Subject: Pan-tilt joint for the new classroom kits

Dear design office,

We pack robot kits for a large schools retailer, which reopens our price every year. For the next range we need a pan-tilt joint driven by two standard-size digital servos. It will aim a small camera or range sensor, and in the bigger kit it will be the shoulder of a small arm. We expect 20,000 joints a year. This is a middle-priced product: price counts heavily, but failed drives coming back from schools would cost us the contract.

Each axis should turn 90° to both sides, cover 60° in 0.15 s unloaded at 6 V, and stall at 1.47 N·m. A drive left stalled must not burn out. The joint carries 300 g on its tool face and must take a 3 g knock on that payload from any side. Play at the tool face should stay under 1° on each axis. Centred and upright, without its leads, the joint has to fit within 130 mm of height and 80 x 75 mm in plan. It should weigh no more than 230 g.

The tool face needs our usual pattern: an 8 mm hole and four M3 holes on a 14 mm circle. The chassis offers four fixings for 4 mm holes, 48 x 10 mm apart. We also sell the servos loose, so they keep the standard 40 x 20 mm case, ear screws at 49.5 x 10 mm, and an output 10 mm off the case's centre with a 25-tooth, 5.9 mm spline tapped M3. The host supplies 4.8 to 6.8 V, 6 A at most for the pair, and the command pulse through three-way plugs at 2.54 mm pitch. Use is indoors, dry and a little dusty.

The maker is a servo works, so the insides of the servos are part of your job. It cannot grind very small bores, and skilled bench work is its scarcest labour.

Regards,
Purchasing, robot kits

The designer's answer:

**What the payload and the knocks ask**

The 300 g payload weighs 2.9 N, and a 3 g knock makes that 9 N. The lever sets everything else, so the tool face should stay close to the tilt axis. I put it 51 mm out. Holding the payload level then takes 2.94 N × 0.051 m = 0.15 N·m, and the knock asks 0.46 N·m. Both are well under the 1.47 N·m stall.

**A straddled arm on a turning cradle**

The pan servo stands in a bracket on the chassis. Its horn carries a second bracket of the same form in thinner sheet, which holds the tilt servo on its side. A U-shaped arm straddles that servo.

An L-shaped arm on the horn alone would save a leg and a bearing. With the payload 26 mm in from the horn, a 9 N knock along the leg bends it, from the horn's edge to the web, by 9 × 26 × 39 / (70,000 × 16.7) = 0.008 rad, or 0.45°. That is nearly half the allowed play, so the second leg stays. It runs on a flanged 3 x 8 x 4 mm bearing and floats 0.6 mm before the bearing's flange, so the U is not sprung between its ends.

The tilt axis lies 15 mm above the pan horn's face. The legs reach 12.5 mm to each side of it, so they pass 2.5 mm above the level of that face at ±90°. The web's inner face swings at 49 mm, and the cradle's furthest corner lies at 41.8 mm.

The pan horn takes the cradle's middle hole pattern, which puts the 40 mm length of the tilt servo's case evenly to both sides of the pan axis. The price is a tool centre about 15 mm off the pan axis, so a camera shifts a little as it pans.

**A thicker base, where the sheet is weakest**

At this volume progressive dies make the brackets from 5052-H32 sheet, tumbled and powder coated. The base is 3 mm thick and has a die of its own. The U is 2 mm, and so is the cradle, which has no room for thicker sheet.

The weakest place is the pair of tabs under the pan servo's ears. A full tilt stall against a block at the web gives 1.47 / 0.051 = 29 N, 85 mm above them. With the pan turned to 90° that bends the tabs with 2,465 N·mm. Each tab is 8.3 mm wide, or 5.1 mm beside a screw hole, so in 2 mm sheet the two would have a section modulus of 6.8 mm³ there. A 9 N knock would then give 113 MPa, but the stall 362 MPa, against a yield of about 193 MPa. In 3 mm sheet the modulus is 15.3 mm³, and the stall gives 161 MPa.

Thicker sheet bends wider, so the base's tabs stand 3 mm higher than the cradle's, clear of the chassis holes. The ear screws are 10 mm long to reach through.

**274:1 inside a 20 mm case**

The pair may draw 6 A, so each control board limits its motor to 2.9 A, which leaves 0.2 A for the boards themselves. A bought 17 mm brushed motor gives 7.8 mN·m at that current. With 69% gear efficiency, 1.47 N·m needs about 273:1. The motor's 21,200 rpm then leaves 77 rpm, or 464°/s. A slower winding would give the same torque at 2.5 A, but only 401°/s, and 60° would take 0.15 s with nothing left for the start.

The case leaves just under 18 mm inside. The largest output gear with strong teeth has 33 teeth of module 0.5 and measures 17.2 mm over its tips. With an 11-tooth pinion it gives 3:1. Doing the remaining 91:1 in two meshes means about 9.5:1 each: some 86 teeth of module 0.3 on a nine-tooth pinion, 26 mm across. That does not fit. Three meshes of 51:9, 49:11 and 47:13 do, all at 9 mm centres, so the gears stack on two pins.

The third wheel takes 490 / 7.05 = 70 N on a 2 mm face. I estimate about 490 MPa at its roots, so it is hardened 42CrMo4. The three compound pinions are of the same steel, quenched and tempered, which yields at about 900 MPa. The other wheels are brass. The output gear's teeth take 1,470 / 8.25 = 178 N, which brings brass near its yield. That is acceptable only in short stalls.

Gears are turned and hobbed. The compound pinions run on 2 mm pins, and the works cannot grind such a bore. Hardened after cutting, they would need lapping: bench work on 120,000 pinions a year, and that is the labour the works has least of. So they are cut from bar already quenched and tempered, with their bores reamed to size and no hardening after.

**Bearings that carry the upper stage**

A turntable under the cradle would unload the pan shaft, but adds a large bearing and its seats. Without one, the shaft's two bearings sit 10.7 mm apart with the tool 74 mm above the upper one. A 9 N knock loads them with 62 and 71 N, which small ball bearings carry. I leave the turntable out. The lower bearing sits inside the output gear, which keeps the case short.

**Case, stops and position sensing**

The three case pieces are PA6-GF30 from two-plate moulds with 0.6° of draft. The middle one seats the motor, pins, lower bearing and potentiometer, so one moulding sets most of the gear centres.

A 2.5 mm pin in the output gear meets lugs in the top cover at ±95°. The potentiometer sits on the output axis and is driven through a keyed acetal coupler, so gear backlash does not reach it.

The board switches the motor through four MOSFETs and cuts a stall after 3 s. At 2.9 A and 1.56 Ω the motor turns 13 W into heat, which it cannot shed for long.

**Leads that follow the motion**

Each flat three-core lead leaves through a rubber grommet. The tilt lead is tied under the cradle's wing, 2.5 mm below the sweep of the arm's leg. It then hangs in a loop long enough for the whole pan travel, so no slip ring is needed.

**Putting it together**

The first compound gear slides into the middle case from the side, before the two gear pins are pressed in. Motor and potentiometer follow from below, then the other gears and the top cover from above. Four long screws close the case.

The pan servo slides into its bracket from the open side. The cradle goes on with its horn, and the centre screw is driven through the 8 mm hole. The U then goes onto the pivot screw with its bearing, and slides 1 mm aside to let in the tilt servo with its horn. The horn is screwed up before the ears, so that the servo settles in line. A horn's four ways round on 25 teeth set it within 1.8°. For service, the tilt servo comes out before the pan centre screw can be reached.

**Check against the brief**

- Travel of ±90°: met, with stops at ±95°, as long as the chassis ends below the turning stage, which sweeps out over the back of the base bracket. The buyer has yet to confirm that.
- 60° in 0.15 s: missed by a little. At the free speed of 464°/s the turn takes 0.129 s. The start from rest loses about one time constant of the motor. For a 6 g rotor 12 mm across, that is 1.08 × 10⁻⁷ × 1.56 / 0.00269² = 0.023 s, which makes 0.152 s before any gear drag. A still faster winding would need more current than the host gives. So a lighter, coreless rotor has to be found, which must also stand the 13 W of a stall for 3 s. With half the inertia the turn would take 0.141 s, and timed runs must show whether the other 0.009 s covers the gear drag.
- 1.47 N·m stall: to be tested, since it rests on the assumed efficiency. At 4.8 V the winding can still take 4.8 / 1.56 = 3.1 A, so the torque holds there too, until the winding warms.
- Stall without burning out: to be tested, with the cut at 3 s.
- Few failed drives: not shown. The brass output gear must outlast repeated full stalls in a life test, or become steel.
- 300 g payload: met. It needs 0.15 N·m, or 0.21 N·m with its centre 20 mm beyond the face, and I allow 0.49 N·m as a lasting load.
- 3 g knock: met. The base's tabs see 50 MPa with the arm upright, and about 64 MPa in the worst pose with the payload's centre 20 mm beyond the face.
- Play under 1°: to be tested. Tooth backlash adds up to 0.42°, and with play in the bores I estimate 0.85°. The horns' splines have play too, which the centre screws must hold by friction. Shaft seats at the far ends of their zones can add 2 × 0.12 × tan 20° / 8.25 = 0.011 rad, or 0.6°, at the output mesh, so every servo's play is gauged at its horn, and any with 1° or more is kept back. In all, a servo's play can reach 1.45°. If many are kept back, the output gears must be graded by tooth thickness.
- Size: met, at 120 mm high and 68 x 64 mm in plan.
- Mass: not settled. The estimate of 209 g is only 9% under the limit, so the first joints must be weighed.
- Tool face, chassis and servo interfaces: met. The web has the 8 mm hole and four M3 holes on a 14 mm circle, the base its 4 mm holes at 48 x 10 mm. The servos have the 40 x 20 mm case, ear holes at 49.5 x 10 mm and, 10 mm off centre, the 25-tooth, 5.9 mm spline tapped M3. The pan servo's grommet stands in front of one chassis hole, so that screw is driven from the chassis side.
- Indoor dust: to be tested. Case seams, grommets and shielded bearings keep it from the gears.
- Supply: still in doubt. The pair's motors take 5.8 A, and limits only 3% high would use up the rest. The limiters' tolerance and the boards' draw must be worked out, and each limit trimmed to fit. The plugs are three-way at 2.54 mm.
- Price: not costed. That has to be done for 20,000 joints a year before release.

Weak spots remain:

- A side load on the web should stay below about 29 N, which is what a full tilt stall against a block there gives. That puts the base's tabs at 0.83 of yield beside the screw holes, and it loads the pan bearings somewhat beyond their static rating. The lower one takes 29 × 74 / 10.7 = 201 N against a static rating of about 170 N, a safety of 0.85, and 0.5 is enough for a bearing that stands nearly still and may run a little rough afterwards.
- A block against a leg, nearer the tilt axis than the web, meets more force. At 34 mm a full tilt stall gives 1,470 / 34 = 43 N, 68 mm above the base's tabs, and 43 × 68 / 15.3 = 191 MPa is practically their yield. Nearer still, it bends them. So does a pan stall against the end of the upright web, 36 mm off the pan axis: 1,470 / 36 = 41 N, and 41 × 85 / 15.3 = 228 MPa. This stays open, and the base's tabs must be widened or ribbed.
- Each shaft seat is held to a 0.12 mm zone. At their worst, two seats could close a mesh by more than its backlash allows. The moulds are corrected and the centres gauged, and a current test on every servo catches the few tight ones.
- The compound pinions' teeth are softer than hardened ones, and must still pass a wear test.
- The case is not waterproof.

**Still slow from rest**

The model that follows still has the motor with the iron rotor. That holds up its release, and so do the base's tabs, the pinions' wear test, the play gauge and the other points left open above.

design.py (build123d, millimetres) builds the pieces and their assembly, and ends with product, the parts list, where each made piece names the folder of its shop programs. Its other words: bodies: what moves as one, the first standing still; joins: how the copies of a body hold; joints: a tree, each at 0 in the pose drawn; couples: gears, screws, belts and cables; cables: drawn only; order: each copy with the way it comes from, and how far; show: about six seconds of the product at work; stands: false if it is held, hung or bolted down; mounted: what a wall, door or bench holds; in_place: wound, tied or threaded where it sits; yearly: how many are made in a year; spec: the ratings, loads, sizes and flows of such a product; aside: pushed off its place meanwhile; drives: what moves each axis; tools: tool points with their payload; tolerances: datums, sizes and fits that matter, by piece. Part 1 of 2:

FILE: design.py
"""Pan-tilt joint: two standard-size digital metal-gear servos in stamped aluminium brackets."""

import math

from build123d import *


# ---- Pose and travel
TILT_POSE = 6
TRAVEL = 90  # each way from a servo's centre
STOP_ANGLE = 95

# ---- Sheet, and the horn pattern of the standard servo bracket family
SHEET = 2
BEND_R = 2  # one thickness, the least for 5052
BEND_OUT = BEND_R + SHEET
HORN_PCD, PATTERN_HOLE, M3_HOLE = 14, 8, 3.2

# ---- Servo bracket: plate on y = 0, flange on z = 0
PLATE_W, PLATE_H, CORNER_R, NOTCH_R = 58, 36, 3, 1
FLANGE_W, WING_Z = 42, 7.5
FLANGE_DEPTH = 26
TONGUE_W, SLOT_W, SLOT_DEPTH, SLOT_R = 37, 2.2, 1.6, 0.5  # the slots' depth below the tabs' bends
TAB_Z, TAB_DEPTH = 32, 25.5
BASE_SHEET, BASE_TAB_Z = 3, 35  # the base bears a full tilt stall against a block at the web; its wider bends stay clear of the chassis holes
TAB_W = (PLATE_W - TONGUE_W) / 2 - SLOT_W
PATTERN_PITCH, PATTERN_Z = 21, 23.7
PAN_SEAT_Z = PATTERN_Z - PATTERN_PITCH / 2
PATTERNS = [(-PATTERN_PITCH / 2, PATTERN_Z), (PATTERN_PITCH / 2, PATTERN_Z), (0, PAN_SEAT_Z)]
WING_HOLE, WING_PITCH, WING_HOLES_Z = 4, (48, 10), 18.3
AXIS_Y = 15  # from the plate's outer face to the servo's axis

# ---- U bracket: pivot on the z axis, the horn's face on z = 0
ARM_W, ARM_REACH, ARM_SPAN = 25, 51, 52.5
LEG_HOLES = (18, 35)
WEB_HOLE_PITCH, WEB_PATTERN_TURN = 37.2, 45

# ---- Servo, standard size 40 x 20: output on the z axis, the ears' underside on z = 0
CASE_L, CASE_W, CASE_R, SHAFT_OFFSET = 40, 20, 1.5, 10
CASE_X = -SHAFT_OFFSET
FRONT_X, REAR_X = CASE_X + CASE_L / 2, CASE_X - CASE_L / 2
BOTTOM_Z, LOWER_SEAM_Z, UPPER_SEAM_Z, ROOF_Z = -27.5, -16.5, -4, 13
ROOF = [(REAR_X, 9.5), (-3, ROOF_Z), (2.5, ROOF_Z), (FRONT_X, 9.8)]
ROOF_BLEND_R, SEAM_CHAMFER, FOOT_R = 12, 0.2, 0.8
PLATEAU_FOOT, PLATEAU_TOP, PLATEAU_R, PLATEAU_BLEND_R = (-28.4, 18.2), (-26.4, 17.6), 1, 0.4  # rear end, width
CONE_Z, CONE_FOOT_D, CONE_TOP_Z, CONE_TOP_D = 9.8, 18.6, 13.8, 12
EAR_L, EAR_W, EAR_T, EAR_R = 54.5, 18.5, 3, 2
EAR_PITCH = (49.5, 10)
EAR_SLOT = 1.6  # opens each ear's M3 hole, and leaves the screw's head a seat of 10 mm2
RIB_L, RIB_T, RIB_ROOT_Z, RIB_TIP_Z = 53, 1.4, 5.5, 3.4
LABEL_X, LABEL_L, LABEL_W, LABEL_T, LABEL_R = -20, 11, 16, 0.2, 0.5
LABEL_GAP, LABEL_FRONT_GAP = 0.2, 1.3  # to the rim of its recess

# ---- Inside of the case
DRAFT = 0.6
EDGE, LEAD_IN = 0.2, 0.3  # broken edges, and the chamfers that start a fit
COVER_WALL, CASE_WALL, FLOOR_T, ROOM_R = 1, 1.2, 1.3, 0.5
TONGUE, TONGUE_H, SLIP = 1, 1, 0.05
END_TONGUES_PITCH = 9
LEGS_X, LEG, PEG_D, PEG_PITCH, PEG_PLAY = (-10, 3.6), 1.6, 1, 16.2, 0.2  # the board's seat and pilots
DECK_Z, DECK_T, MOTOR_Z = -3, 2, -6.4
DECK_UNDER_Z = DECK_Z - DECK_T
CASE_SCREW_PITCH, POST_R = (35.6, 15.6), 2
M2_HOLE, CASE_HOLE, CASE_PILOT, CASE_PILOT_TOP_Z = 2.2, 2.5, 1.75, 2.5  # the pilot is 0.82 d at the screw's tip
HEAD_RECESS_R, HEAD_RECESS_H, HEAD_ROOF_R, HEAD_ROOF_T = 2, 1.5, 3, 1
MOTOR_HEAD_RECESS_D, MOTOR_HEAD_Z = 4.2, -4.2
MOTOR_SEAT_PLAY = 0.02  # the motor's boss sets the centres of the first mesh
SEAT_WALL, SEAT_RELIEF, SHAFT_HOLE = 1.2, 0.2, 6.4
CRUSH, CRUSH_R, CRUSH_RIBS = 0.1, 0.4, 6  # the coupler's ribs
PIN_BOSS_D, PIN_CONE = 4.4, 0.5  # the cones gather the pins' tips as the cover goes on
TOWER_D, TOWER_BORE, TOWER_CAP_D, TOWER_FLAT, TOWER_CEILING_Z, TOWER_SHOULDER_Z = 6.6, 4.2, 4, 0.7, -1.1, 1.5
POST_SHOULDER_D, POST_BORE = 5.6, 2.9
LUG_T, LUG_Y, LUG_GAP, BRACE_T = 3.6, 5.1, 0.2, 0.8

# ---- Gear train, 274:1, packed with lithium grease (NLGI 2 with MoS2, 0.5 g a servo) on teeth, pins and end faces.
# The third wheel is hardened; the steel pinions are cut from quenched and tempered bar. The brass output gear bears the peak torque in short stalls only, which the board caps and times.
MODULES = (0.3, 0.3, 0.3, 0.5)  # from the motor to the output
PINION_TEETH, WHEEL_TEETH = (9, 11, 13, 11), (51, 49, 47, 33)
PRESSURE_ANGLE = 20
SHIFT = 0.3  # pinions +, wheels
BACKLASH = (0.06, 0.06, 0.06, 0.03)  # off the wheels; the fine meshes leave room for the moulded centres
# Gears that overlap in plan keep 0.4 apart at the ends of their float
WHEEL_W, PINION_L = (1, 1.6, 2, 5.2), (2.4, 3.9, 6.1, 8.1)
SHAFT_Z, OUTPUT_Z = (-3.8, -2.7, 3.7, 9.4), 1.4  # the pinions' ends, the third compound gear upside down; the output's teeth
BELL_D, BELL_BORE, BELL_DROP, BELL_WEB = 9.6, 7.4, 4.7, 2  # the second wheel hangs down round the tower
WHEEL_BORES, STUB_PRESS = (3.3, 4, 5.5), 0.04  # the pinions' teeth are ground down to stubs, and pressed in
STUB_L = (WHEEL_W[0], BELL_WEB, WHEEL_W[2])
END_PLAY, OUTPUT_PLAY, PIN_PLAY = 0.1, 0.2, 0.2  # along the axes
PIN_D, PIN_BORE = 2, 2.03  # DIN 5402 needle rollers; the bores are reamed to size, and close a little under their wheels
MIDDLE_PIN_Z, MIDDLE_PIN_L, TOWER_PIN_Z, TOWER_PIN_L = -5.6, 17.8, -0.2, 11.8
STOP_PIN_D, STOP_PIN_Z, STOP_PIN_L, STOP_PIN_R = 2.5, 3.6, 5.8, 5.8
PIN_PRESS = 0.02  # the gear pins in the deck, the stop pin in the output gear
SEAT_POSITION = 0.12  # the zone for each shaft's seat in the case; the moulds are corrected to it and the centres gauged
RATIOS = [wheel / pinion for wheel, pinion in zip(WHEEL_TEETH, PINION_TEETH)]
CENTRES = [m * (wheel + pinion) / 2 for m, wheel, pinion in zip(MODULES, WHEEL_TEETH, PINION_TEETH)]
MIDDLE_X = -CENTRES[3]
MOTOR_X = MIDDLE_X - CENTRES[0]
GEAR_PINS = [  # place, foot, length, and the faces of its bosses on the deck and in the cover
    (MIDDLE_X, MIDDLE_PIN_Z, MIDDLE_PIN_L, SHAFT_Z[1] - END_PLAY, SHAFT_Z[3] + END_PLAY),
    (MOTOR_X, TOWER_PIN_Z, TOWER_PIN_L, SHAFT_Z[2] - END_PLAY, SHAFT_Z[2] + PINION_L[2] + END_PLAY)]

# ---- Bearings: bore, outside, width, the inner ring's outside, the outer ring's bore
UPPER_BEARING, UPPER_BEARING_Z = (6, 10, 3, 7.2, 8.8), 9.8  # MR106ZZ
LOWER_BEARING, LOWER_BEARING_Z = (5, 9, 3, 6, 8), -0.9  # MR95ZZ
IDLER_BEARING, IDLER_FLANGE = (3, 8, 4, 4.4, 6.8), (9.5, 0.9)  # F693ZZ
BEARING_PLAY, CASE_PRESS = 0.01, 0.04  # rings slide in and on metal; they are pressed into and onto the case
PIVOT_SPACER = (3.05, 4, 1)  # bears on the inner ring alone, and leaves the arm's leg 0.6 of float on the bearing
LOCK_WASHER = (3.2, 6, 0.4)  # DIN 6798 J M3, hidden under the pivot screw's head, which flattens its inner teeth

# ---- Output gear and horn: the standard 25T servo spline, 5.9 across
SPLINE_TEETH, SPLINE_D, SPLINE_ROOT_D, SPLINE_PLAY = 25, 5.9, 5.4, 0.04
SPLINE_TOP_Z = 18
SPLINE_LEAD_IN, CHIP_ROOM_D, CHIP_ROOM_W = 0.5, 6.6, 0.8  # an undercut ends the horn's socket
NECK_D, NECK_Z, NECK_R, NECK_SLOPE = 5.3, 13.4, 0.5, 30  # a round groove, whose lower flank leads the journal into its bearing
OUTPUT_HUB_D, OUTPUT_RELIEF_D, CENTRE_TAP_DEPTH = 11, 7.8, 7
SHOULDER_D, JOURNAL_D = 6.8, UPPER_BEARING[0] - BEARING_PLAY
COUPLER_D, COUPLER_L, COUPLER_Z, COUPLER_PRESS, FLAT_RIB_PITCH = 5, 2.4, 2.4, 0.04, 1
KEY_D, KEY_X, KEY_NECK = 1.6, -3, 0.9  # the coupler's key, opposite the stop pin
HORN_Z, HORN_D, HORN_T, HORN_HUB_D, HORN_HUB_H = 19, 20, 2.4, 9, 2

# ---- Motor, potentiometer and board
MOTOR_D, MOTOR_L, MOTOR_R, MOTOR_BOSS_D, MOTOR_BOSS_H, MOTOR_SHAFT_D = 17, 17, 0.6, 6, 0.7, 1.5
MOTOR_SCREW_PITCH, MOTOR_THREAD_L, MOTOR_TAG_PITCH, MOTOR_TAG = 11.6, 3, 11, (1.2, 0.4, 2.2)
MOTOR_PINION_BORE, ARMATURE_D, MOTOR_WALL = 1.45, 12, 3.4
MOTOR_BUSH_PLAY = 0.02  # the most that the motor's sintered bushes may have
POT_Z, POT_D, POT_H, POT_BUSH_D, POT_BUSH_H = -8, 9.4, 4.5, 5, 2
POT_SCREW_PITCH, POT_LUG_D, POT_LUG_T, POT_LUG_HOLE, POT_PILOT = 13.2, 3.8, 0.6, 1.9, 1.35
POT_SHAFT_D, POT_FLAT_Y, POT_TAG = 2.5, 0.7, (2.4, 1, 0.3)  # a D shaft; its flat faces +y at mid-track
POT_TAG_X, POT_TAG_Z = -6, -12  # the tags' ends
BOARD_L, BOARD_W, BOARD_T, BOARD_Z, BOARD_NOTCH_R = 36.6, 16.6, 0.8, -24.8, 2.4
PAD_PITCH, LEAD_PADS_X, POT_PADS_X, WIRE_HOLE, TAG_HOLE = 2.2, 3.8, -1, 0.9, 1.4

# ---- Lead, grommet and plug (JR servo plug, three ways at 2.54)
CORE_D, POT_WIRE_D = 1.2, 0.8
NOTCH_W, NOTCH_H, GROMMET_RIM, GROMMET_FLANGE_T = 6, 4, 0.7, 1
GROMMET_L, GROMMET_TIP, GROMMET_R = 4.5, (6, 4), 0.8
GROMMET_SQUEEZE, LEAD_GRIP = 0.6, 0.2  # the slot stretches over the lead all along, and the shut case closes it further
LEAD_SLOT = (3 * CORE_D, CORE_D - LEAD_GRIP)
LEAD_Z = LOWER_SEAM_Z - NOTCH_H / 2
PLUG, PLUG_PITCH, PLUG_KEY = (14, 7.9, 2.6), 2.54, 0.6
TIE_W, TIE_T, TIE_HEAD = 2.5, 1, (4.4, 3.4, 4.4)  # binds the tilt lead under the cradle's wing

# ---- Screws: thread, length, head diameter, head height
HORN_SCREW, CENTRE_SCREW, EAR_SCREW = (3, 5, 5, 1.7), (3, 6, 5, 1.7), (3, 10, 5, 1.7)
PIVOT_SCREW = (3, 12, 5, 1.7)
CASE_SCREW, MOTOR_SCREW, POT_SCREW = (2, 27, 3.5, 1.4), (2, 4, 4, 1.6), (1.7, 4, 3.2, 1.2)
M3_PITCH = 0.5
NUT = (3, 5.5, 2.4)  # ISO 4032 M3: thread, across flats, height

UP = (Align.CENTER, Align.CENTER, Align.MIN)
DOWN = (Align.CENTER, Align.CENTER, Align.MAX)
OVER = Rot(180, 0, 0)


def level(z):
    return Plane.XY.offset(z)


def polar(radius, degrees):
    return radius * math.cos(math.radians(degrees)), radius * math.sin(math.radians(degrees))


def grid(pitch, x=0, y=0):
    return [(x + i * pitch[0] / 2, y + k * pitch[1] / 2) for i in (-1, 1) for k in (-1, 1)]


def pair(pitch, x=0):
    return [(x, -pitch / 2), (x, pitch / 2)]


def cross(x=0, y=0, turn=0):
    """The four screws of a horn pattern."""
    return [(x + u, y + v) for u, v in (polar(HORN_PCD / 2, turn + 90 * k) for k in range(4))]


CASE_SCREWS = grid(CASE_SCREW_PITCH, CASE_X)
FLANGE_HOLES = [p for x in (-SHAFT_OFFSET, SHAFT_OFFSET) for p in [(x, AXIS_Y), *cross(x, AXIS_Y)]]
TAB_HOLES = grid(EAR_PITCH, 0, AXIS_Y)
LEAD_PADS = [(LEAD_PADS_X, k * PAD_PITCH) for k in (-1, 0, 1)]
POT_PADS = [(POT_PADS_X, k * PAD_PITCH) for k in (-1, 0, 1)]
LEGS = [p for x in LEGS_X for p in pair(CASE_W - 2 * (CASE_WALL + SLIP) - LEG, x)]
PEGS = [p for x in LEGS_X for p in pair(PEG_PITCH, x)]


def seat(d, depth, lead_in=LEAD_IN):
    """The room of a blind hole, with its chamfered mouth on z = 0."""
    with BuildPart() as hole:
        Cylinder(d / 2, depth, align=UP)
        Cone(d / 2 + lead_in, d / 2, lead_in, align=UP)
    return hole.part


# ---------------------------------------------------------------- brackets


def servo_bracket(sheet, tab_z, patterns):
    bend_out = 2 * sheet  # bent to a radius of one thickness
    bend_top = tab_z - bend_out
    tab_x = (PLATE_W - TAB_W) / 2
    with BuildPart() as bracket:
        # Plate, with wings, tongue and relief slots
        with BuildSketch(Plane.XZ) as plate:
            for width, z0, z1 in ((FLANGE_W, bend_out, WING_Z), (PLATE_W, WING_Z, bend_top), (TONGUE_W, bend_top, PLATE_H)):
                with Locations((0, (z0 + z1) / 2)):
                    Rectangle(width, z1 - z0)
            fillet([v for v in plate.vertices() if abs(v.Y - PLATE_H) < 0.01 or abs(v.Y - WING_Z) < 0.01 and abs(v.X) > FLANGE_W / 2 + 1], CORNER_R)
            fillet([v for v in plate.vertices() if abs(v.Y - WING_Z) < 0.01 and abs(v.X) < FLANGE_W / 2 + 1], NOTCH_R)
            with Locations((0, bend_top)), GridLocations(TONGUE_W + SLOT_W, 0, 2, 1):
                RectangleRounded(SLOT_W, 2 * SLOT_DEPTH, SLOT_R, mode=Mode.SUBTRACT)
            with Locations(*patterns):
                Circle(PATTERN_HOLE / 2, mode=Mode.SUBTRACT)
                with Locations(*cross()):
                    Circle(M3_HOLE / 2, mode=Mode.SUBTRACT)
            with Locations(*grid(WING_PITCH, 0, WING_HOLES_Z)):
                Circle(WING_HOLE / 2, mode=Mode.SUBTRACT)
        extrude(amount=-sheet)
        # Flange
        with BuildSketch(level(bend_out)):
            with Locations((0, sheet / 2)):
                Rectangle(FLANGE_W, sheet)
        revolve(axis=Axis((0, bend_out, bend_out), (1, 0, 0)), revolution_arc=90)
        with BuildSketch() as flange:
            with Locations((0, (bend_out + FLANGE_DEPTH) / 2)):
                Rectangle(FLANGE_W, FLANGE_DEPTH - bend_out)
            fillet(flange.vertices().group_by(Axis.Y)[-1], CORNER_R)
            with Locations(*FLANGE_HOLES):
                Circle(M3_HOLE / 2, mode=Mode.SUBTRACT)
        extrude(amount=sheet)
        # Tabs for the servo's ears
        with BuildSketch(level(bend_top)):
            with Locations((-tab_x, sheet / 2), (tab_x, sheet / 2)):
                Rectangle(TAB_W, sheet)
        revolve(axis=Axis((0, bend_out, bend_top), (-1, 0, 0)), revolution_arc=90)
        with BuildSketch(level(tab_z)) as tabs:
            with Locations((0, (bend_out + TAB_DEPTH) / 2)), GridLocations(2 * tab_x, 0, 2, 1):
                Rectangle(TAB_W, TAB_DEPTH - bend_out)
            fillet(tabs.vertices().group_by(Axis.Y)[-1], CORNER_R)
            with Locations(*TAB_HOLES):
                Circle(M3_HOLE / 2, mode=Mode.SUBTRACT)
        extrude(amount=-sheet)
    return bracket.part


def make_base_bracket():
    """Without the middle pattern, which would run into the wider bend."""
    return servo_bracket(BASE_SHEET, BASE_TAB_Z, PATTERNS[:2])


def make_servo_bracket():
    return servo_bracket(SHEET, TAB_Z, PATTERNS)


def make_u_bracket():
    leg_top = ARM_REACH - BEND_OUT
    middle = Plane.XY.offset(-ARM_SPAN / 2)
    with BuildPart() as arm:
        # The horn's leg and its bend
        with BuildSketch():
            Circle(ARM_W / 2)
            with Locations((0, leg_top / 2)):
                Rectangle(ARM_W, leg_top)
            with Locations(*cross(), *[(0, y) for y in LEG_HOLES]):
                Circle(M3_HOLE / 2, mode=Mode.SUBTRACT)
        extrude(amount=SHEET)
        with Locations(Pos(0, 0, SHEET) * OVER):
            add(seat(IDLER_BEARING[1] + BEARING_PLAY, SHEET), mode=Mode.SUBTRACT)
        with BuildSketch(Plane.XZ.offset(-leg_top)):
            with Locations((0, SHEET / 2)):
                Rectangle(ARM_W, SHEET)
        revolve(axis=Axis((0, leg_top, -BEND_R), (-1, 0, 0)), revolution_arc=90)
        # The bearing's leg is its like
        mirror(about=middle)
        # Web, with the tool's holes
        with BuildSketch(Plane((0, ARM_REACH, -ARM_SPAN / 2), (1, 0, 0), (0, -1, 0))):
            Rectangle(ARM_W, ARM_SPAN - 2 * BEND_R)
            Circle(PATTERN_HOLE / 2, mode=Mode.SUBTRACT)
            with Locations(*cross(turn=WEB_PATTERN_TURN), *pair(WEB_HOLE_PITCH)):
                Circle(M3_HOLE / 2, mode=Mode.SUBTRACT)
        extrude(amount=SHEET)
    return arm.part


# ---------------------------------------------------------------- gears and horn


def tip_d(module, teeth, shift):
    return module * (teeth + 2 + 2 * shift)


def toothed(module, teeth, shift, backlash=0):
    """An involute spur gear's outline, with a tooth on +x."""
    # One arc for each flank, and no fillet at its root
    alpha, pitch, pitch_r = math.radians(PRESSURE_ANGLE), 360 / teeth, module * teeth / 2
    base_r, root_r, tip_r = pitch_r * math.cos(alpha), pitch_r + module * (shift - 1.25), tip_d(module, teeth, shift) / 2
    foot_r = max(root_r, base_r)
    half = (module * (math.pi / 2 + 2 * shift * math.tan(alpha)) - backlash) / (2 * pitch_r) + math.tan(alpha) - alpha
    rolls = [(r, math.acos(base_r / r)) for r in (foot_r, (foot_r + tip_r) / 2, tip_r)]
    points = [(r, math.degrees(half - math.tan(roll) + roll)) for r, roll in rolls]
    foot, tip = points[0][1], points[-1][1]
    with BuildLine() as tooth:
        for side in (-1, 1):
            ThreePointArc(*[polar(r, side * angle) for r, angle in points])
            if foot_r > root_r:
                Line(polar(root_r, side * foot), polar(foot_r, side * foot))
        CenterArc((0, 0), tip_r, -tip, 2 * tip)
        CenterArc((0, 0), root_r, foot, pitch - 2 * foot)
    return Face(Wire([edge.rotate(Axis.Z, k * pitch) for k in range(teeth) for edge in tooth.edges()]))


def spline(play=0):
    """The corners of the 25T spline, or with play those of its socket."""
    tooth = ((-0.4, SPLINE_ROOT_D), (-0.1, SPLINE_D), (0.1, SPLINE_D), (0.4, SPLINE_ROOT_D))
    return [polar((d + play) / 2, 360 * (k + share) / SPLINE_TEETH) for k in range(SPLINE_TEETH) for share, d in tooth]


def wheel_outline(mesh):
    return toothed(MODULES[mesh], WHEEL_TEETH[mesh], -SHIFT, BACKLASH[mesh])


def pinion_outline(mesh):
    return toothed(MODULES[mesh], PINION_TEETH[mesh], SHIFT)


def wheel(mesh):
    with BuildPart() as gear:
        extrude(wheel_outline(mesh), WHEEL_W[mesh], dir=(0, 0, 1))
        with Locations((0, 0, WHEEL_W[mesh])):
            CounterSinkHole(WHEEL_BORES[mesh] / 2, WHEEL_BORES[mesh] / 2 + EDGE, counter_sink_angle=90)
    return gear.part


def pinion(mesh):
    """The pinion of a compound gear; it carries the wheel of the mesh before it on its stubs."""
    stub_r, stub_l = (WHEEL_BORES[mesh - 1] + STUB_PRESS) / 2, STUB_L[mesh - 1]
    tip_r = tip_d(MODULES[mesh], PINION_TEETH[mesh], SHIFT) / 2
    with BuildPart() as gear:
        extrude(pinion_outline(mesh), PINION_L[mesh], dir=(0, 0, 1))
        with BuildSketch(Plane.XZ):
            Polygon((stub_r - EDGE / 2, 0), (tip_r + EDGE, 0), (tip_r + EDGE, stub_l), (stub_r, stub_l), (stub_r, EDGE), align=None)
        revolve(mode=Mode.SUBTRACT)
        Hole(PIN_BORE / 2)
    return gear.part


def make_motor_pinion():
    with BuildPart() as gear:
        extrude(pinion_outline(0), PINION_L[0], dir=(0, 0, 1))
        Hole(MOTOR_PINION_BORE / 2)
    return gear.part


def make_first_wheel():
    return wheel(0)


def make_first_pinion():
    return pinion(1)


def make_second_wheel():
    """A bell: the web that takes the pinion stands on z = 0, and the teeth hang below it."""
    with BuildPart() as gear:
        extrude(level(-BELL_DROP) * wheel_outline(1), WHEEL_W[1], dir=(0, 0, 1))
        with Locations((0, 0, -BELL_DROP)):
            Cylinder(BELL_D / 2, BELL_DROP + BELL_WEB, align=UP)
            add(seat(BELL_BORE, BELL_DROP), mode=Mode.SUBTRACT)
        with Locations((0, 0, BELL_WEB)):
            CounterSinkHole(WHEEL_BORES[1] / 2, WHEEL_BORES[1] / 2 + LEAD_IN, counter_sink_angle=90)
    return gear.part


def make_second_pinion():
    return pinion(2)


def make_third_wheel():
    return wheel(2)


def make_third_pinion():
    return pinion(3)


def make_output_gear():
    shoulder_top = UPPER_BEARING_Z - OUTPUT_PLAY
    with BuildPart() as gear:
        # Hub, shoulder and journal
        for d, z0, z1 in ((OUTPUT_HUB_D, LOWER_BEARING_Z, OUTPUT_Z), (SHOULDER_D, OUTPUT_Z, shoulder_top), (JOURNAL_D, shoulder_top, NECK_Z)):
            with Locations((0, 0, z0)):
                Cylinder(d / 2, z1 - z0, align=UP)
        chamfer(gear.edges().sort_by(Axis.Z)[0], EDGE)
        # Teeth and spline
        extrude(level(OUTPUT_Z) * wheel_outline(3), WHEEL_W[3], dir=(0, 0, 1))
        with BuildSketch(level(NECK_Z)):
            Polygon(*spline(), align=None)
        extrude(amount=SPLINE_TOP_Z - NECK_Z)
        # Neck, and the spline's lead-in
        with BuildSketch(Plane.XZ):
            with Locations((NECK_D / 2 + NECK_R, NECK_Z)), Locations(polar(NECK_R, NECK_SLOPE - 90)):
                SlotCenterToCenter(2 * NECK_R, 2 * NECK_R, rotation=NECK_SLOPE - 90)
            with Locations((SPLINE_D / 2, SPLINE_TOP_Z)):
                Polygon((-SPLINE_LEAD_IN, 0), (EDGE, -SPLINE_LEAD_IN - EDGE), (EDGE, 0), align=None)
        revolve(mode=Mode.SUBTRACT)
        # Seats of the lower bearing and the coupler, and the M3 tap's hole
        with Locations((0, 0, LOWER_BEARING_Z)):
            add(seat(LOWER_BEARING[1] + BEARING_PLAY, LOWER_BEARING[2]), mode=Mode.SUBTRACT)
            Cylinder(OUTPUT_RELIEF_D / 2, COUPLER_Z - LOWER_BEARING_Z, align=UP, mode=Mode.SUBTRACT)
        with Locations((0, 0, COUPLER_Z)):
            add(seat(COUPLER_D, COUPLER_L), mode=Mode.SUBTRACT)
        Hole((CENTRE_SCREW[0] - M3_PITCH) / 2)
        with Locations((0, 0, SPLINE_TOP_Z)):
            Hole(CENTRE_SCREW[0] / 2, CENTRE_TAP_DEPTH)
        # The coupler's keyway, and the stop pin's hole beside the teeth that never mesh
        with Locations((KEY_X, 0, COUPLER_Z)):
            Cylinder(KEY_D / 2, COUPLER_L, align=UP, mode=Mode.SUBTRACT)
        with Locations((STOP_PIN_R, 0, STOP_PIN_Z)):
            Cylinder((STOP_PIN_D - PIN_PRESS) / 2, STOP_PIN_L, align=UP, mode=Mode.SUBTRACT)
    return gear.part


def make_horn():
    height, floor_z = HORN_T + HORN_HUB_H, SPLINE_TOP_Z - HORN_Z
    with BuildPart() as horn:
        Cylinder(HORN_D / 2, HORN_T, align=DOWN)
        Cylinder(HORN_HUB_D / 2, height, align=DOWN)
        chamfer([e for e in horn.edges().filter_by(GeomType.CIRCLE) if e.radius > HORN_HUB_D or e.arc_center.Z < -HORN_T - EDGE], EDGE)
        # Socket, with its lead-in and the broach's chip room
        with BuildSketch(level(floor_z)):
            Polygon(*spline(SPLINE_PLAY), align=None)
        extrude(amount=-height, mode=Mode.SUBTRACT)
        with Locations((0, 0, -height)):
            Cone(SPLINE_ROOT_D / 2 + SPLINE_LEAD_IN, SPLINE_ROOT_D / 2, SPLINE_LEAD_IN, align=UP, mode=Mode.SUBTRACT)
        with Locations((0, 0, floor_z)):
            Cylinder(CHIP_ROOM_D / 2, CHIP_ROOM_W, align=DOWN, mode=Mode.SUBTRACT)
        Hole(M3_HOLE / 2)
        with Locations(*cross()):
            Hole(HORN_SCREW[0] / 2)
    return horn.part


def crush_rib(length):
    """A round rib, with its lead-in on z = 0."""
    with BuildPart() as rib:
        Cylinder(CRUSH_R, length, align=UP)
        chamfer(rib.edges().sort_by(Axis.Z)[0], EDGE)
    return rib.part


def d_shaft(play=0):
    """The section of the potentiometer's shaft, or with play that of its hole."""
    with BuildSketch() as section:
        Circle(POT_SHAFT_D / 2 + play)
        with Locations((0, POT_FLAT_Y + play)):
            Rectangle(2 * POT_SHAFT_D, POT_SHAFT_D, align=(Align.CENTER, Align.MIN), mode=Mode.SUBTRACT)
    return section.sketch


def make_coupler():
    """Key and D hole fit one way only, and set the potentiometer's mid-track midway between the stops; the ribs take up the play."""
    rib_y = CRUSH_R - CRUSH
    with BuildPart() as coupler:
        Cylinder((COUPLER_D + COUPLER_PRESS) / 2, COUPLER_L, align=UP)
        chamfer(coupler.edges().sort_by(Axis.Z)[-1], LEAD_IN)
        with BuildSketch():
            with Locations((KEY_X, 0)):
                Circle((KEY_D - SLIP) / 2)
                Rectangle(KEY_D, KEY_NECK, align=(Align.MIN, Align.CENTER))
        extrude(amount=COUPLER_L - LEAD_IN)
        with PolarLocations(COUPLER_D / 2 - rib_y, CRUSH_RIBS, start_angle=180 / CRUSH_RIBS), Locations((0, 0, COUPLER_L - LEAD_IN)):
            add(crush_rib(COUPLER_L - LEAD_IN), rotation=(180, 0, 0))
        # D hole, with two ribs on its flat and one opposite
        extrude(d_shaft(SLIP), COUPLER_L, dir=(0, 0, 1), mode=Mode.SUBTRACT)
        with Locations((-FLAT_RIB_PITCH / 2, POT_FLAT_Y + rib_y), (FLAT_RIB_PITCH / 2, POT_FLAT_Y + rib_y), (0, -POT_SHAFT_D / 2 - rib_y)):
            add(crush_rib(COUPLER_L))
        Cone(POT_SHAFT_D / 2 + SLIP + LEAD_IN, 0, POT_SHAFT_D / 2 + SLIP + LEAD_IN, align=UP, mode=Mode.SUBTRACT)
    return coupler.part


# ---------------------------------------------------------------- servo case


def case_outline(inset=0):
    with BuildSketch() as outline:
        with Locations((CASE_X, 0)):
            RectangleRounded(CASE_L - 2 * inset, CASE_W - 2 * inset, CASE_R - inset)
    return outline.sketch


def corners(radius):
    """The case's four corners, as far as a radius round each case screw."""
    with BuildSketch() as outline:
        with Locations(*grid([pitch + 2 * radius for pitch in CASE_SCREW_PITCH], CASE_X)):
            RectangleRounded(4 * radius, 4 * radius, radius)
    return outline.sketch


def room_outline(inset, post_r):
    """The room inside the walls, between the four screw posts."""
    with BuildSketch() as outline:
        with Locations((CASE_X, 0)):
            Rectangle(CASE_L - 2 * inset, CASE_W - 2 * inset)
        add(corners(post_r), mode=Mode.SUBTRACT)
        fillet([v for v in outline.vertices() if abs(v.Y) > CASE_W / 2 - inset - 0.01 or abs(v.X - CASE_X) > CASE_L / 2 - inset - 0.01], ROOM_R)
    return outline.sketch


def drafted(outline, z0, z1, *insets):
    """A case or room outline drawn from z0 to z1, narrowing by the draft."""
    lean = abs(z1 - z0) * math.tan(math.radians(DRAFT))
    return Solid.make_loft([(level(z) * outline(*[inset + more for inset in insets])).wire() for z, more in ((z0, 0), (z1, lean))], ruled=True)


def core_pin(d, z0, z1):
    """A moulded hole that is d across at z0, and narrows by the draft toward z1."""
    lean = abs(z1 - z0) * math.tan(math.radians(DRAFT))
    return Solid.make_cone(d / 2, d / 2 - lean, abs(z1 - z0), Plane((0, 0, z0), z_dir=(0, 0, z1 - z0)))


def over_roof(drop=0):
    """All that lies over the top cover's sloping shoulders."""
    with BuildPart() as air:
        with BuildSketch(Plane.XZ) as side:
            with BuildLine():
                Polyline(*[(x, z - drop) for x, z in ROOF], (FRONT_X, HORN_Z), (REAR_X, HORN_Z), close=True)
            make_face()
            fillet([v for v in side.vertices() if REAR_X + 1 < v.X < FRONT_X - 1], ROOF_BLEND_R)
        extrude(amount=CASE_W, both=True)
    return air.part


def plateau(inset=0):
    """The raised field over the gears, which bears the label."""
    with BuildPart() as field:
        for (x, width), z in ((PLATEAU_FOOT, ROOF[0][1]), (PLATEAU_TOP, ROOF_Z)):
            with BuildSketch(level(z - inset)):
                with Locations(((x + inset) / 2, 0)):
                    RectangleRounded(-x - inset, width - 2 * inset, PLATEAU_R)
        loft(ruled=True)
    return field.part


def stop_lugs():
    """Two lugs stop the output gear. Each is hollowed to the pin, which bears on 4 mm2."""
    stop_x, stop_y = polar(STOP_PIN_R, STOP_ANGLE)
    lug_z = OUTPUT_Z + WHEEL_W[3] + OUTPUT_PLAY + LUG_GAP
    with BuildPart() as lugs:
        with BuildSketch(level(lug_z)):
            with Locations(*pair(LUG_Y + CASE_W / 2, stop_x - EDGE - LUG_T / 2)):
                Rectangle(LUG_T, CASE_W / 2 - LUG_Y)
        extrude(amount=ROOF_Z - lug_z, taper=-DRAFT)
        with Locations(*pair(2 * stop_y, stop_x)):
            add(core_pin(STOP_PIN_D + SLIP, lug_z, ROOF_Z), mode=Mode.SUBTRACT)
    return lugs.part


def make_top_cover():
    bore, seat_d, width, _, relief_d = UPPER_BEARING
    brace_z = GEAR_PINS[1][-1]
    with BuildPart() as room:
        add(drafted(room_outline, UPPER_SEAM_Z, ROOF_Z, COVER_WALL, POST_R))
        add(over_roof(FLOOR_T) - plateau(FLOOR_T), mode=Mode.SUBTRACT)
        # Bearing seat, pin bosses and the middle boss's brace
        with Locations((0, 0, UPPER_BEARING_Z)):
            Cylinder(seat_d / 2 + SEAT_WALL, width, align=UP, mode=Mode.SUBTRACT)
        with Locations(*[(x, 0, boss_z) for x, *_, boss_z in GEAR_PINS]):
            Cylinder(PIN_BOSS_D / 2, width, align=UP, mode=Mode.SUBTRACT)
        with BuildSketch(level(brace_z)):
            with Locations((MIDDLE_X, 0)):
                Rectangle(BRACE_T, CASE_W)
        extrude(amount=ROOF_Z - brace_z, taper=-DRAFT, mode=Mode.SUBTRACT)
        add(stop_lugs(), mode=Mode.SUBTRACT)
    with BuildPart() as cover:
        # Gear housing
        add(drafted(case_outline, 0, CONE_TOP_Z, 0))
        add(over_roof(), mode=Mode.SUBTRACT)
        add(drafted(case_outline, 0, UPPER_SEAM_Z, 0))
        chamfer(cover.edges().group_by(Axis.Z)[0], SEAM_CHAMFER)
        field = plateau()
        add(field.fillet(PLATEAU_BLEND_R, field.edges().group_by(Axis.Z)[-1]))
        with Locations((0, 0, CONE_Z)):
            Cone(CONE_FOOT_D / 2, CONE_TOP_D / 2, CONE_TOP_Z - CONE_Z, align=UP)
        with BuildSketch(level(ROOF_Z)):
            with Locations((LABEL_X + (LABEL_FRONT_GAP - LABEL_GAP) / 2, 0)):
                RectangleRounded(LABEL_L + LABEL_GAP + LABEL_FRONT_GAP, LABEL_W + 2 * LABEL_GAP, LABEL_R + LABEL_GAP)
        extrude(amount=-LABEL_T, mode=Mode.SUBTRACT)
        # Ears with their keyholes, and ribs
        with BuildSketch():
            with Locations((CASE_X, 0)):
                RectangleRounded(EAR_L, EAR_W, EAR_R)
            with Locations(*grid(EAR_PITCH, CASE_X)):
                Circle(M3_HOLE / 2, mode=Mode.SUBTRACT)
            with Locations(*grid((EAR_L, EAR_PITCH[1]), CASE_X)):
                Rectangle(M3_HOLE, EAR_SLOT, mode=Mode.SUBTRACT)
        extrude(amount=EAR_T)
        with BuildSketch(Plane.XZ.shift_origin((CASE_X, 0, 0))):
            with BuildLine():
                Polyline((0, 0), (RIB_L / 2, 0), (RIB_L / 2, RIB_TIP_Z), (CASE_L / 2 - COVER_WALL / 2, RIB_ROOT_Z), (0, RIB_ROOT_Z))
                mirror(about=Plane.YZ)
            make_face()
        extrude(amount=RIB_T / 2, both=True)
        # Inside
        add(room.part, mode=Mode.SUBTRACT)
        with Locations((0, 0, UPPER_BEARING_Z)):
            add(seat(seat_d - CASE_PRESS, width), mode=Mode.SUBTRACT)
            for d, depth in ((relief_d, width + SEAT_RELIEF), (SHAFT_HOLE, bore)):
                Cylinder(d / 2, depth, align=UP, mode=Mode.SUBTRACT)
        for x, z, length, _, boss_z in GEAR_PINS:
            with Locations((x, 0, boss_z)):
                add(seat(PIN_D, z + length + PIN_PLAY - boss_z, PIN_CONE), mode=Mode.SUBTRACT)
        with Locations(*CASE_SCREWS):
            add(core_pin(CASE_PILOT, UPPER_SEAM_Z, CASE_PILOT_TOP_Z), mode=Mode.SUBTRACT)
    return cover.part


def tongues(outward):
    """Places on the end walls, outward from the tongues' inner faces."""
    return grid((CASE_L - 2 * (CASE_WALL + SLIP + TONGUE - outward), END_TONGUES_PITCH), CASE_X)


def side_ribs():
    """The section of the four ribs on the side walls, over and under the board's edges."""
    with BuildSketch() as section:
        with Locations(*[(x, y + math.copysign(TONGUE / 4, y)) for x, y in LEGS]):
            Rectangle(LEG, LEG + TONGUE / 2)
    return section.sketch


def make_middle_case():
    tower_z, post_z, board_top = SHAFT_Z[2] - END_PLAY, LOWER_BEARING_Z + LOWER_BEARING[2], BOARD_Z + BOARD_T
    with BuildPart() as case:
        # Shell, with the raised deck that locates the top cover
        add(drafted(case_outline, LOWER_SEAM_Z, UPPER_SEAM_Z, 0))
        chamfer(case.edges().group_by(Axis.Z)[0], SEAM_CHAMFER)
        extrude(level(UPPER_SEAM_Z) * room_outline(COVER_WALL + SLIP, POST_R + SLIP), DECK_Z - UPPER_SEAM_Z, dir=(0, 0, 1))
        chamfer(case.edges().group_by(Axis.Z)[-1], LEAD_IN)
        add(drafted(room_outline, LOWER_SEAM_Z, DECK_UNDER_Z, CASE_WALL, POST_R), mode=Mode.SUBTRACT)
        with Locations(*CASE_SCREWS):
            add(core_pin(CASE_HOLE, LOWER_SEAM_Z, DECK_Z), mode=Mode.SUBTRACT)
        # Ribs on the end walls, which end in the tongues that locate the bottom cover
        with BuildSketch(level(LOWER_SEAM_Z)):
            with Locations(*tongues(TONGUE)):
                Rectangle(2 * TONGUE, TONGUE)
        extrude(amount=DECK_UNDER_Z - LOWER_SEAM_Z, taper=-DRAFT)
        with BuildSketch(level(LOWER_SEAM_Z)):
            with Locations(*tongues(TONGUE / 2)):
                Rectangle(TONGUE, TONGUE)
        extrude(amount=-TONGUE_H)
        chamfer(case.edges().group_by(Axis.Z)[0], EDGE)
        # Ribs on the side walls, which run on as legs: the board is seated on them, between their pegs, while it is soldered
        extrude(level(LOWER_SEAM_Z) * side_ribs(), DECK_UNDER_Z - LOWER_SEAM_Z, dir=(0, 0, 1), taper=-DRAFT)
        with BuildSketch(level(LOWER_SEAM_Z)):
            with Locations(*LEGS):
                Rectangle(LEG, LEG)
        extrude(amount=board_top - LOWER_SEAM_Z, taper=DRAFT)
        with Locations(level(board_top)), Locations(*PEGS):
            Cylinder(PEG_D / 2, BOARD_T - END_PLAY, align=DOWN)
        chamfer(case.edges().group_by(Axis.Z)[0], EDGE)
        # Tower over the motor pinion, open toward the first wheel
        with BuildSketch(level(DECK_Z)):
            with Locations((MOTOR_X, 0)):
                Circle(TOWER_D / 2)
            split(bisect_by=Plane.YZ.offset(MOTOR_X + TOWER_FLAT), keep=Keep.BOTTOM)
        extrude(amount=TOWER_SHOULDER_Z - DECK_Z, taper=DRAFT)
        with Locations((MOTOR_X, 0)):
            add(core_pin(TOWER_CAP_D, TOWER_CEILING_Z, tower_z))
        # Motor seat, and the middle pin's boss, which stands out on both sides of the deck
        with BuildSketch(level(MOTOR_Z)):
            with Locations((MOTOR_X, 0)):
                Circle(MOTOR_BOSS_D / 2 + SEAT_WALL)
                Rectangle(POT_LUG_D, CASE_W - CASE_WALL)
        extrude(amount=DECK_UNDER_Z - MOTOR_Z)
        with Locations((MIDDLE_X, 0, MOTOR_Z)):
            Cylinder(PIN_BOSS_D / 2, SHAFT_Z[1] - END_PLAY - MOTOR_Z, align=UP)
        with Locations((MOTOR_X, 0, MOTOR_Z)):
            add(seat(MOTOR_BOSS_D + MOTOR_SEAT_PLAY, MOTOR_BOSS_H + EDGE), mode=Mode.SUBTRACT)
            Cylinder(TOWER_BORE / 2, TOWER_CEILING_Z - MOTOR_Z, align=UP, mode=Mode.SUBTRACT)
        with Locations(level(DECK_Z)), Locations(*pair(MOTOR_SCREW_PITCH, MOTOR_X)):
            CounterBoreHole(M2_HOLE / 2, MOTOR_HEAD_RECESS_D / 2, DECK_Z - MOTOR_HEAD_Z, DECK_Z - MOTOR_Z)
        # Seats of the gear pins
        for x, z, _, boss_z, _ in GEAR_PINS:
            with Locations(Pos(x, 0, boss_z) * OVER):
                add(seat(PIN_D - PIN_PRESS, boss_z - z, EDGE), mode=Mode.SUBTRACT)
        # Post for the lower bearing
        with BuildSketch(level(DECK_Z)):
            Circle(POST_SHOULDER_D / 2)
        extrude(amount=LOWER_BEARING_Z - DECK_Z, taper=DRAFT)
        with Locations((0, 0, LOWER_BEARING_Z)):
            Cylinder((LOWER_BEARING[0] + CASE_PRESS) / 2, LOWER_BEARING[2], align=UP)
        chamfer(case.edges(Select.LAST).sort_by(Axis.Z)[-1], LEAD_IN)
        # Seat of the potentiometer
        with BuildSketch(level(DECK_UNDER_Z)):
            Circle(POT_BUSH_D / 2 + SEAT_WALL)
            Rectangle(POT_LUG_D, CASE_W - CASE_WALL)
        extrude(amount=POT_Z - DECK_UNDER_Z)
        with Locations((0, 0, POT_Z)):
            add(seat(POT_BUSH_D + 2 * SLIP, DECK_UNDER_Z - POT_Z), mode=Mode.SUBTRACT)
        add(core_pin(POST_BORE, post_z, DECK_UNDER_Z), mode=Mode.SUBTRACT)
        with Locations(level(POT_Z)), Locations(*pair(POT_SCREW_PITCH)):
            Cylinder(POT_PILOT / 2, POT_SCREW[1], align=UP, mode=Mode.SUBTRACT)
    return case.part


def grommet_notch():
    with BuildPart() as notch:
        with BuildSketch(Plane.YZ.offset(FRONT_X)):
            with Locations((0, LOWER_SEAM_Z)):
                Trapezoid(NOTCH_W, NOTCH_H, 90 - DRAFT, rotation=180, align=(Align.CENTER, Align.MIN))
        extrude(amount=2 * CASE_WALL, both=True)
    return notch.part


def make_bottom_cover():
    floor_z = BOTTOM_Z + FLOOR_T
    with BuildPart() as cover:
        add(drafted(case_outline, LOWER_SEAM_Z, BOTTOM_Z, 0))
        fillet(cover.edges().group_by(Axis.Z)[0], FOOT_R)
        with BuildPart(mode=Mode.SUBTRACT):
            add(drafted(room_outline, LOWER_SEAM_Z, floor_z, CASE_WALL, POST_R))
            # Roofs over the recesses of the screw heads, and ledges that hold the board against the middle case's legs
            extrude(level(floor_z) * corners(HEAD_ROOF_R), HEAD_RECESS_H + HEAD_ROOF_T - FLOOR_T, dir=(0, 0, 1), mode=Mode.SUBTRACT)
            extrude(level(floor_z) * side_ribs(), BOARD_Z - floor_z, dir=(0, 0, 1), mode=Mode.SUBTRACT)
        extrude(level(BOTTOM_Z) * corners(HEAD_RECESS_R), HEAD_RECESS_H, dir=(0, 0, 1), mode=Mode.SUBTRACT)
        with Locations(*CASE_SCREWS):
            add(core_pin(CASE_HOLE, LOWER_SEAM_Z, BOTTOM_Z), mode=Mode.SUBTRACT)
        add(grommet_notch(), mode=Mode.SUBTRACT)
    return cover.part


def make_grommet():
    rim = (NOTCH_W + 2 * GROMMET_RIM, NOTCH_H + 2 * GROMMET_RIM)
    neck_l = CASE_WALL + 2 * END_PLAY
    with BuildPart() as grommet:
        with BuildSketch(Plane.YZ):
            RectangleRounded(*rim, GROMMET_R)
        with BuildSketch(Plane.YZ.offset(GROMMET_L)):
            RectangleRounded(*GROMMET_TIP, GROMMET_R)
        loft()
        with BuildSketch(Plane.YZ):
            RectangleRounded(NOTCH_W, NOTCH_H + GROMMET_SQUEEZE, EDGE)
        extrude(amount=-neck_l)
        with BuildSketch(Plane.YZ.offset(-neck_l)):
            RectangleRounded(*rim, GROMMET_R)
        extrude(amount=-GROMMET_FLANGE_T)
        with BuildSketch(Plane.YZ):
            SlotOverall(*LEAD_SLOT)
        extrude(amount=GROMMET_L, both=True, mode=Mode.SUBTRACT)
    return grommet.part


def make_label():
    with BuildPart() as label:
        with BuildSketch():
            RectangleRounded(LABEL_L, LABEL_W, LABEL_R)
        extrude(amount=LABEL_T)
    return label.part


def board_outline():
    with BuildSketch() as outline:
        with Locations((CASE_X, 0)):
            Rectangle(BOARD_L, BOARD_W)
        add(corners(BOARD_NOTCH_R), mode=Mode.SUBTRACT)
        with Locations(*[(x, y + math.copysign(PEG_D / 2, y)) for x, y in PEGS]):
            SlotCenterToCenter(PEG_D, PEG_D + PEG_PLAY, rotation=90, mode=Mode.SUBTRACT)
    return outline.sketch


def make_control_board():
    with BuildPart() as board:
        extrude(board_outline(), BOARD_T, dir=(0, 0, 1))
        with Locations(*LEAD_PADS, *POT_PADS):
            Hole(WIRE_HOLE / 2)
        with Locations(*pair(MOTOR_TAG_PITCH, MOTOR_X)):
            Hole(TAG_HOLE / 2)
    return board.part


# ---------------------------------------------------------------- bought parts


def make_motor():
    """Can, magnets and brush cap; the mounting face on z = 0."""
    with BuildPart() as motor:
        Cylinder(MOTOR_D / 2, MOTOR_L, align=DOWN)
        fillet(motor.edges().filter_by(GeomType.CIRCLE), MOTOR_R)
        Cylinder(MOTOR_BOSS_D / 2, MOTOR_BOSS_H, align=UP)
        with Locations(level(-MOTOR_L)), Locations(*pair(MOTOR_TAG_PITCH)):
            Box(*MOTOR_TAG, align=DOWN)
        with Locations(*pair(MOTOR_SCREW_PITCH)):
            Hole(MOTOR_SCREW[0] / 2, MOTOR_THREAD_L)
        Hole((MOTOR_SHAFT_D + MOTOR_BUSH_PLAY) / 2, MOTOR_L - 1)
        with Locations((0, 0, -MOTOR_L / 2)):
            Cylinder(ARMATURE_D / 2 + EDGE, MOTOR_L - 2 * MOTOR_WALL, mode=Mode.SUBTRACT)
    return motor.part


def make_motor_rotor():
    top = SHAFT_Z[0] + PINION_L[0] - MOTOR_Z
    with BuildPart() as rotor:
        with Locations((0, 0, top)):
            Cylinder(MOTOR_SHAFT_D / 2, top + MOTOR_L - 1 - END_PLAY, align=DOWN)
        with Locations((0, 0, -MOTOR_L / 2)):
            Cylinder(ARMATURE_D / 2, MOTOR_L - 2 * (MOTOR_WALL + END_PLAY))
    return rotor.part


def make_potentiometer():
    with BuildPart() as pot:
        Cylinder(POT_D / 2, POT_H, align=DOWN)
        Cylinder(POT_BUSH_D / 2, POT_BUSH_H, align=UP)
        with BuildSketch():
            SlotCenterToCenter(POT_SCREW_PITCH, POT_LUG_D, rotation=90)
            with Locations(*pair(POT_SCREW_PITCH)):
                Circle(POT_LUG_HOLE / 2, mode=Mode.SUBTRACT)
        extrude(amount=-POT_LUG_T)
        with Locations((POT_TAG_X, 0, POT_TAG_Z - POT_Z)), GridLocations(0, PAD_PITCH, 1, 3):
            Box(*POT_TAG, align=(Align.MIN, Align.CENTER, Align.CENTER))
        Hole((POT_SHAFT_D + SLIP) / 2, POT_H - 1)
    return pot.part


def make_potentiometer_shaft():
    top = COUPLER_Z + COUPLER_L - PIN_PLAY - POT_Z
    with BuildPart() as shaft:
        with Locations((0, 0, top)):
            Cylinder(POT_SHAFT_D / 2, top + POT_H - 1, align=DOWN)
            with Locations((0, POT_FLAT_Y + POT_SHAFT_D / 2)):
                Box(POT_SHAFT_D, POT_SHAFT_D, COUPLER_L, align=DOWN, mode=Mode.SUBTRACT)
        chamfer(shaft.edges().group_by(Axis.Z)[-1], LEAD_IN)
    return shaft.part


def make_plug():
    """The lead enters at x = 0; two chamfers key it."""
    length, width, height = PLUG
    with BuildPart() as plug:
        Box(length, width, height, align=(Align.MIN, Align.CENTER, Align.CENTER))
        chamfer(plug.edges().filter_by(Axis.X).group_by(Axis.Z)[-1], PLUG_KEY)
        for x, d in ((0, CORE_D + EDGE), (length, WIRE_HOLE)):
            with Locations(Plane.YZ.offset(x)), GridLocations(PLUG_PITCH, 0, 3, 1):
                Hole(d / 2, length / 3)
    return plug.part


def make_cable_tie():
    """Drawn tight round a wing's outer web and the lead; the wing's outer face on y = 0, its edge on x = 0."""
    width, height = 3 * CORE_D, SHEET + CORE_D
    with BuildPart() as tie:
        with BuildSketch():
            with Locations((width / 2, SHEET - height / 2)):
                RectangleRounded(width + 2 * TIE_T, height + 2 * TIE_T, TIE_T)
                Rectangle(width, height, mode=Mode.SUBTRACT)
        extrude(amount=TIE_W / 2, both=True)
        with Locations((width / 2, SHEET)):
            Box(*TIE_HEAD, align=(Align.CENTER, Align.MIN, Align.CENTER))
    return tie.part


def ring(bore, outside, width):
    with BuildPart() as part:
        Cylinder(outside / 2, width, align=UP)
        Hole(bore / 2)
    return part.part


def inner_ring(bearing):
    return ring(bearing[0], bearing[3], bearing[2])

def outer_ring(bearing, flange=None):
    _, outside, width, inner_d, outer_bore = bearing
    with BuildPart() as part:
        add(ring(outer_bore, outside, width))
        with Locations((0, 0, EDGE)):
            add(ring(inner_d + SLIP, outer_bore, width - 2 * EDGE))
        if flange:
            add(ring(outer_bore, *flange))
    return part.part


def pin(d, length):
    with BuildPart() as part:
        Cylinder(d / 2, length, align=UP)
        chamfer(part.edges().filter_by(GeomType.CIRCLE), EDGE)
    return part.part


def screw(d, length, head_d, head_h):
    """Pan head with a cross recess."""
    with BuildPart() as part:
        with BuildSketch(Plane.XZ):
            with BuildLine():
                Polyline((0, head_h), (0, -length), (0.4 * d, -length), (d / 2, d / 10 - length), (d / 2, 0), (head_d / 2, 0), (head_d / 2, 0.4 * head_h))
                ThreePointArc((head_d / 2, 0.4 * head_h), (0.4 * head_d, 0.75 * head_h), (head_d / 5, head_h))
                Line((head_d / 5, head_h), (0, head_h))
            make_face()
        revolve()
        for plane in (Plane.XZ, Plane.YZ):
            with BuildSketch(plane):
                with Locations((0, head_h)):
                    Trapezoid(0.8 * head_d, 0.8 * head_h, 45, rotation=180, align=(Align.CENTER, Align.MIN))
            extrude(amount=d / 6, both=True, mode=Mode.SUBTRACT)
        with Locations((0, 0, head_h)):
            Cone(d / 8, d / 2, 0.7 * head_h, align=DOWN, mode=Mode.SUBTRACT)
    return part.part


def make_nut():
    d, flats, height = NUT
    with BuildPart() as nut:
        Cylinder(0.58 * flats, height, align=UP)
        chamfer(nut.edges().filter_by(GeomType.CIRCLE), 0.08 * flats)
        with BuildSketch():
            RegularPolygon(flats / 2, 6, major_radius=False)
        extrude(amount=height, mode=Mode.INTERSECT)
        Hole(d / 2)
    return nut.part


# ---------------------------------------------------------------- places

BASE = Pos(-SHAFT_OFFSET, -AXIS_Y, 0)
PAN_SERVO = Pos(0, 0, BASE_TAB_Z)
CRADLE = Pos(0, 0, BASE_TAB_Z + HORN_Z) * Rot(90, 0, 0) * Pos(0, 0, -PAN_SEAT_Z)
TILT_SERVO = CRADLE * Pos(-SHAFT_OFFSET, AXIS_Y, TAB_Z) * Rot(0, 0, 180)
ARM = CRADLE * Pos(-SHAFT_OFFSET, AXIS_Y, TAB_Z + HORN_Z) * Rot(0, 0, -TILT_POSE)
PIVOT = CRADLE * Pos(-SHAFT_OFFSET, AXIS_Y, 0)
IDLER_Z = -PIVOT_SPACER[2] - IDLER_BEARING[2]
TIE = CRADLE * Pos(-PLATE_W / 2, 0, WING_HOLES_Z - WING_PITCH[1] / 2)
SERVOS, TURNS = (PAN_SERVO, TILT_SERVO), (0, -TILT_POSE)
SHEETS = (BASE_SHEET, SHEET)  # under each servo's ears
OUTPUTS = [servo * Rot(0, 0, turn) for servo, turn in zip(SERVOS, TURNS)]
SHAFT_X = (MOTOR_X, MIDDLE_X, MOTOR_X, MIDDLE_X)  # of the rotor and the three compound gears
PLUGS = [Pos(-18, y, PLUG[2] / 2) for y in (24, 36)]


def in_servos(x=0, y=0, z=0):
    return [servo * Pos(x, y, z) for servo in SERVOS]


def on_shaft(k, phase=0):
    """The places, in both servos, of what turns with shaft k."""
    gearing = math.prod(-ratio for ratio in RATIOS[k:])
    return [servo * Pos(SHAFT_X[k], 0, SHAFT_Z[k]) * Rot(0, 0, turn * gearing + phase) * (OVER if k == 3 else Pos()) for servo, turn in zip(SERVOS, TURNS)]


def pinion_places(mesh):
    """Where two teeth would meet, the pinion stands half a pitch on."""
    nearer_output = PINION_TEETH[mesh] if mesh == 1 else WHEEL_TEETH[mesh]
    return on_shaft(mesh, 0 if nearer_output % 2 else 180 / PINION_TEETH[mesh])


def copies(piece, places):
    return [place * piece for place in places]


if __name__ == "__main__":
    nut = make_nut()
    assembly = Compound(children=[
        BASE * make_base_bracket(),  # Base bracket-1
        CRADLE * make_servo_bracket(),  # Servo bracket-1
        ARM * make_u_bracket(),  # U bracket-1
        *copies(make_horn(), [output * Pos(0, 0, HORN_Z) for output in OUTPUTS]),  # Horn
        *copies(make_top_cover(), SERVOS),  # Top cover
        *copies(make_middle_case(), SERVOS),  # Middle case
        *copies(make_bottom_cover(), SERVOS),  # Bottom cover
        *copies(make_label(), in_servos(LABEL_X, 0, ROOF_Z - LABEL_T)),  # Label
        *copies(make_grommet(), in_servos(FRONT_X, 0, LEAD_Z)),  # Grommet
        *copies(make_control_board(), in_servos(z=BOARD_Z)),  # Control board
        *copies(make_motor(), in_servos(MOTOR_X, 0, MOTOR_Z)),  # Motor
        *copies(make_motor_rotor(), in_servos(MOTOR_X, 0, MOTOR_Z)),  # Motor rotor
        *copies(make_potentiometer(), in_servos(z=POT_Z)),  # Potentiometer
        *copies(make_potentiometer_shaft(), [output * Pos(0, 0, POT_Z) for output in OUTPUTS]),  # Potentiometer shaft
        *copies(make_motor_pinion(), pinion_places(0)),  # Motor pinion
        *copies(make_first_wheel(), on_shaft(1)),  # First wheel
        *copies(make_first_pinion(), pinion_places(1)),  # First pinion
        *copies(make_second_wheel(), on_shaft(2)),  # Second wheel
        *copies(make_second_pinion(), pinion_places(2)),  # Second pinion
        *copies(make_third_wheel(), on_shaft(3)),  # Third wheel
        *copies(make_third_pinion(), pinion_places(3)),  # Third pinion
        *copies(make_output_gear(), OUTPUTS),  # Output gear
        *copies(make_coupler(), [output * Pos(0, 0, COUPLER_Z) for output in OUTPUTS]),  # Coupler
        *copies(pin(STOP_PIN_D, STOP_PIN_L), [output * Pos(STOP_PIN_R, 0, STOP_PIN_Z) for output in OUTPUTS]),  # Stop pin
        *copies(pin(PIN_D, MIDDLE_PIN_L), in_servos(MIDDLE_X, 0, MIDDLE_PIN_Z)),  # Middle pin
        *copies(pin(PIN_D, TOWER_PIN_L), in_servos(MOTOR_X, 0, TOWER_PIN_Z)),  # Tower pin
        *copies(inner_ring(UPPER_BEARING), in_servos(z=UPPER_BEARING_Z)),  # Upper bearing inner ring
        *copies(outer_ring(UPPER_BEARING), in_servos(z=UPPER_BEARING_Z)),  # Upper bearing outer ring
        *copies(inner_ring(LOWER_BEARING), in_servos(z=LOWER_BEARING_Z)),  # Lower bearing inner ring
        *copies(outer_ring(LOWER_BEARING), in_servos(z=LOWER_BEARING_Z)),  # Lower bearing outer ring
        *copies(screw(*CASE_SCREW), [servo * Pos(*p, BOTTOM_Z + HEAD_RECESS_H) * OVER for servo in SERVOS for p in CASE_SCREWS]),  # Case screw
        *copies(screw(*MOTOR_SCREW), [servo * Pos(*p, MOTOR_HEAD_Z) for servo in SERVOS for p in pair(MOTOR_SCREW_PITCH, MOTOR_X)]),  # Motor screw
        *copies(screw(*POT_SCREW), [servo * Pos(*p, POT_Z - POT_LUG_T) * OVER for servo in SERVOS for p in pair(POT_SCREW_PITCH)]),  # Potentiometer screw
        *copies(screw(*EAR_SCREW), [servo * Pos(*p, EAR_T) * Rot(0, 0, 45) for servo in SERVOS for p in grid(EAR_PITCH, CASE_X)]),  # Ear screw
        *copies(nut, [servo * Pos(*p, -sheet) * OVER * Rot(0, 0, 30) for servo, sheet in zip(SERVOS, SHEETS) for p in grid(EAR_PITCH, CASE_X)]),  # Ear nut
        *copies(screw(*HORN_SCREW), [output * Pos(*p, HORN_Z + SHEET) for output in OUTPUTS for p in cross()]),  # Horn screw
        *copies(screw(*CENTRE_SCREW), [output * Pos(0, 0, HORN_Z) for output in OUTPUTS]),  # Centre screw
        PIVOT * Pos(0, 0, SHEET + LOCK_WASHER[2]) * screw(*PIVOT_SCREW),  # Pivot screw-1
        PIVOT * Pos(0, 0, SHEET) * ring(*LOCK_WASHER),  # Lock washer-1
        PIVOT * OVER * ring(*PIVOT_SPACER),  # Pivot spacer-1
        PIVOT * Pos(0, 0, IDLER_Z) * inner_ring(IDLER_BEARING),  # Idler bearing inner ring-1
        PIVOT * Pos(0, 0, IDLER_Z) * outer_ring(IDLER_BEARING, IDLER_FLANGE),  # Idler bearing outer ring-1
        PIVOT * Pos(0, 0, IDLER_Z) * OVER * nut,  # Pivot nut-1
        *copies(make_plug(), PLUGS),  # Plug
        TIE * make_cable_tie(),  # Cable tie-1
    ])
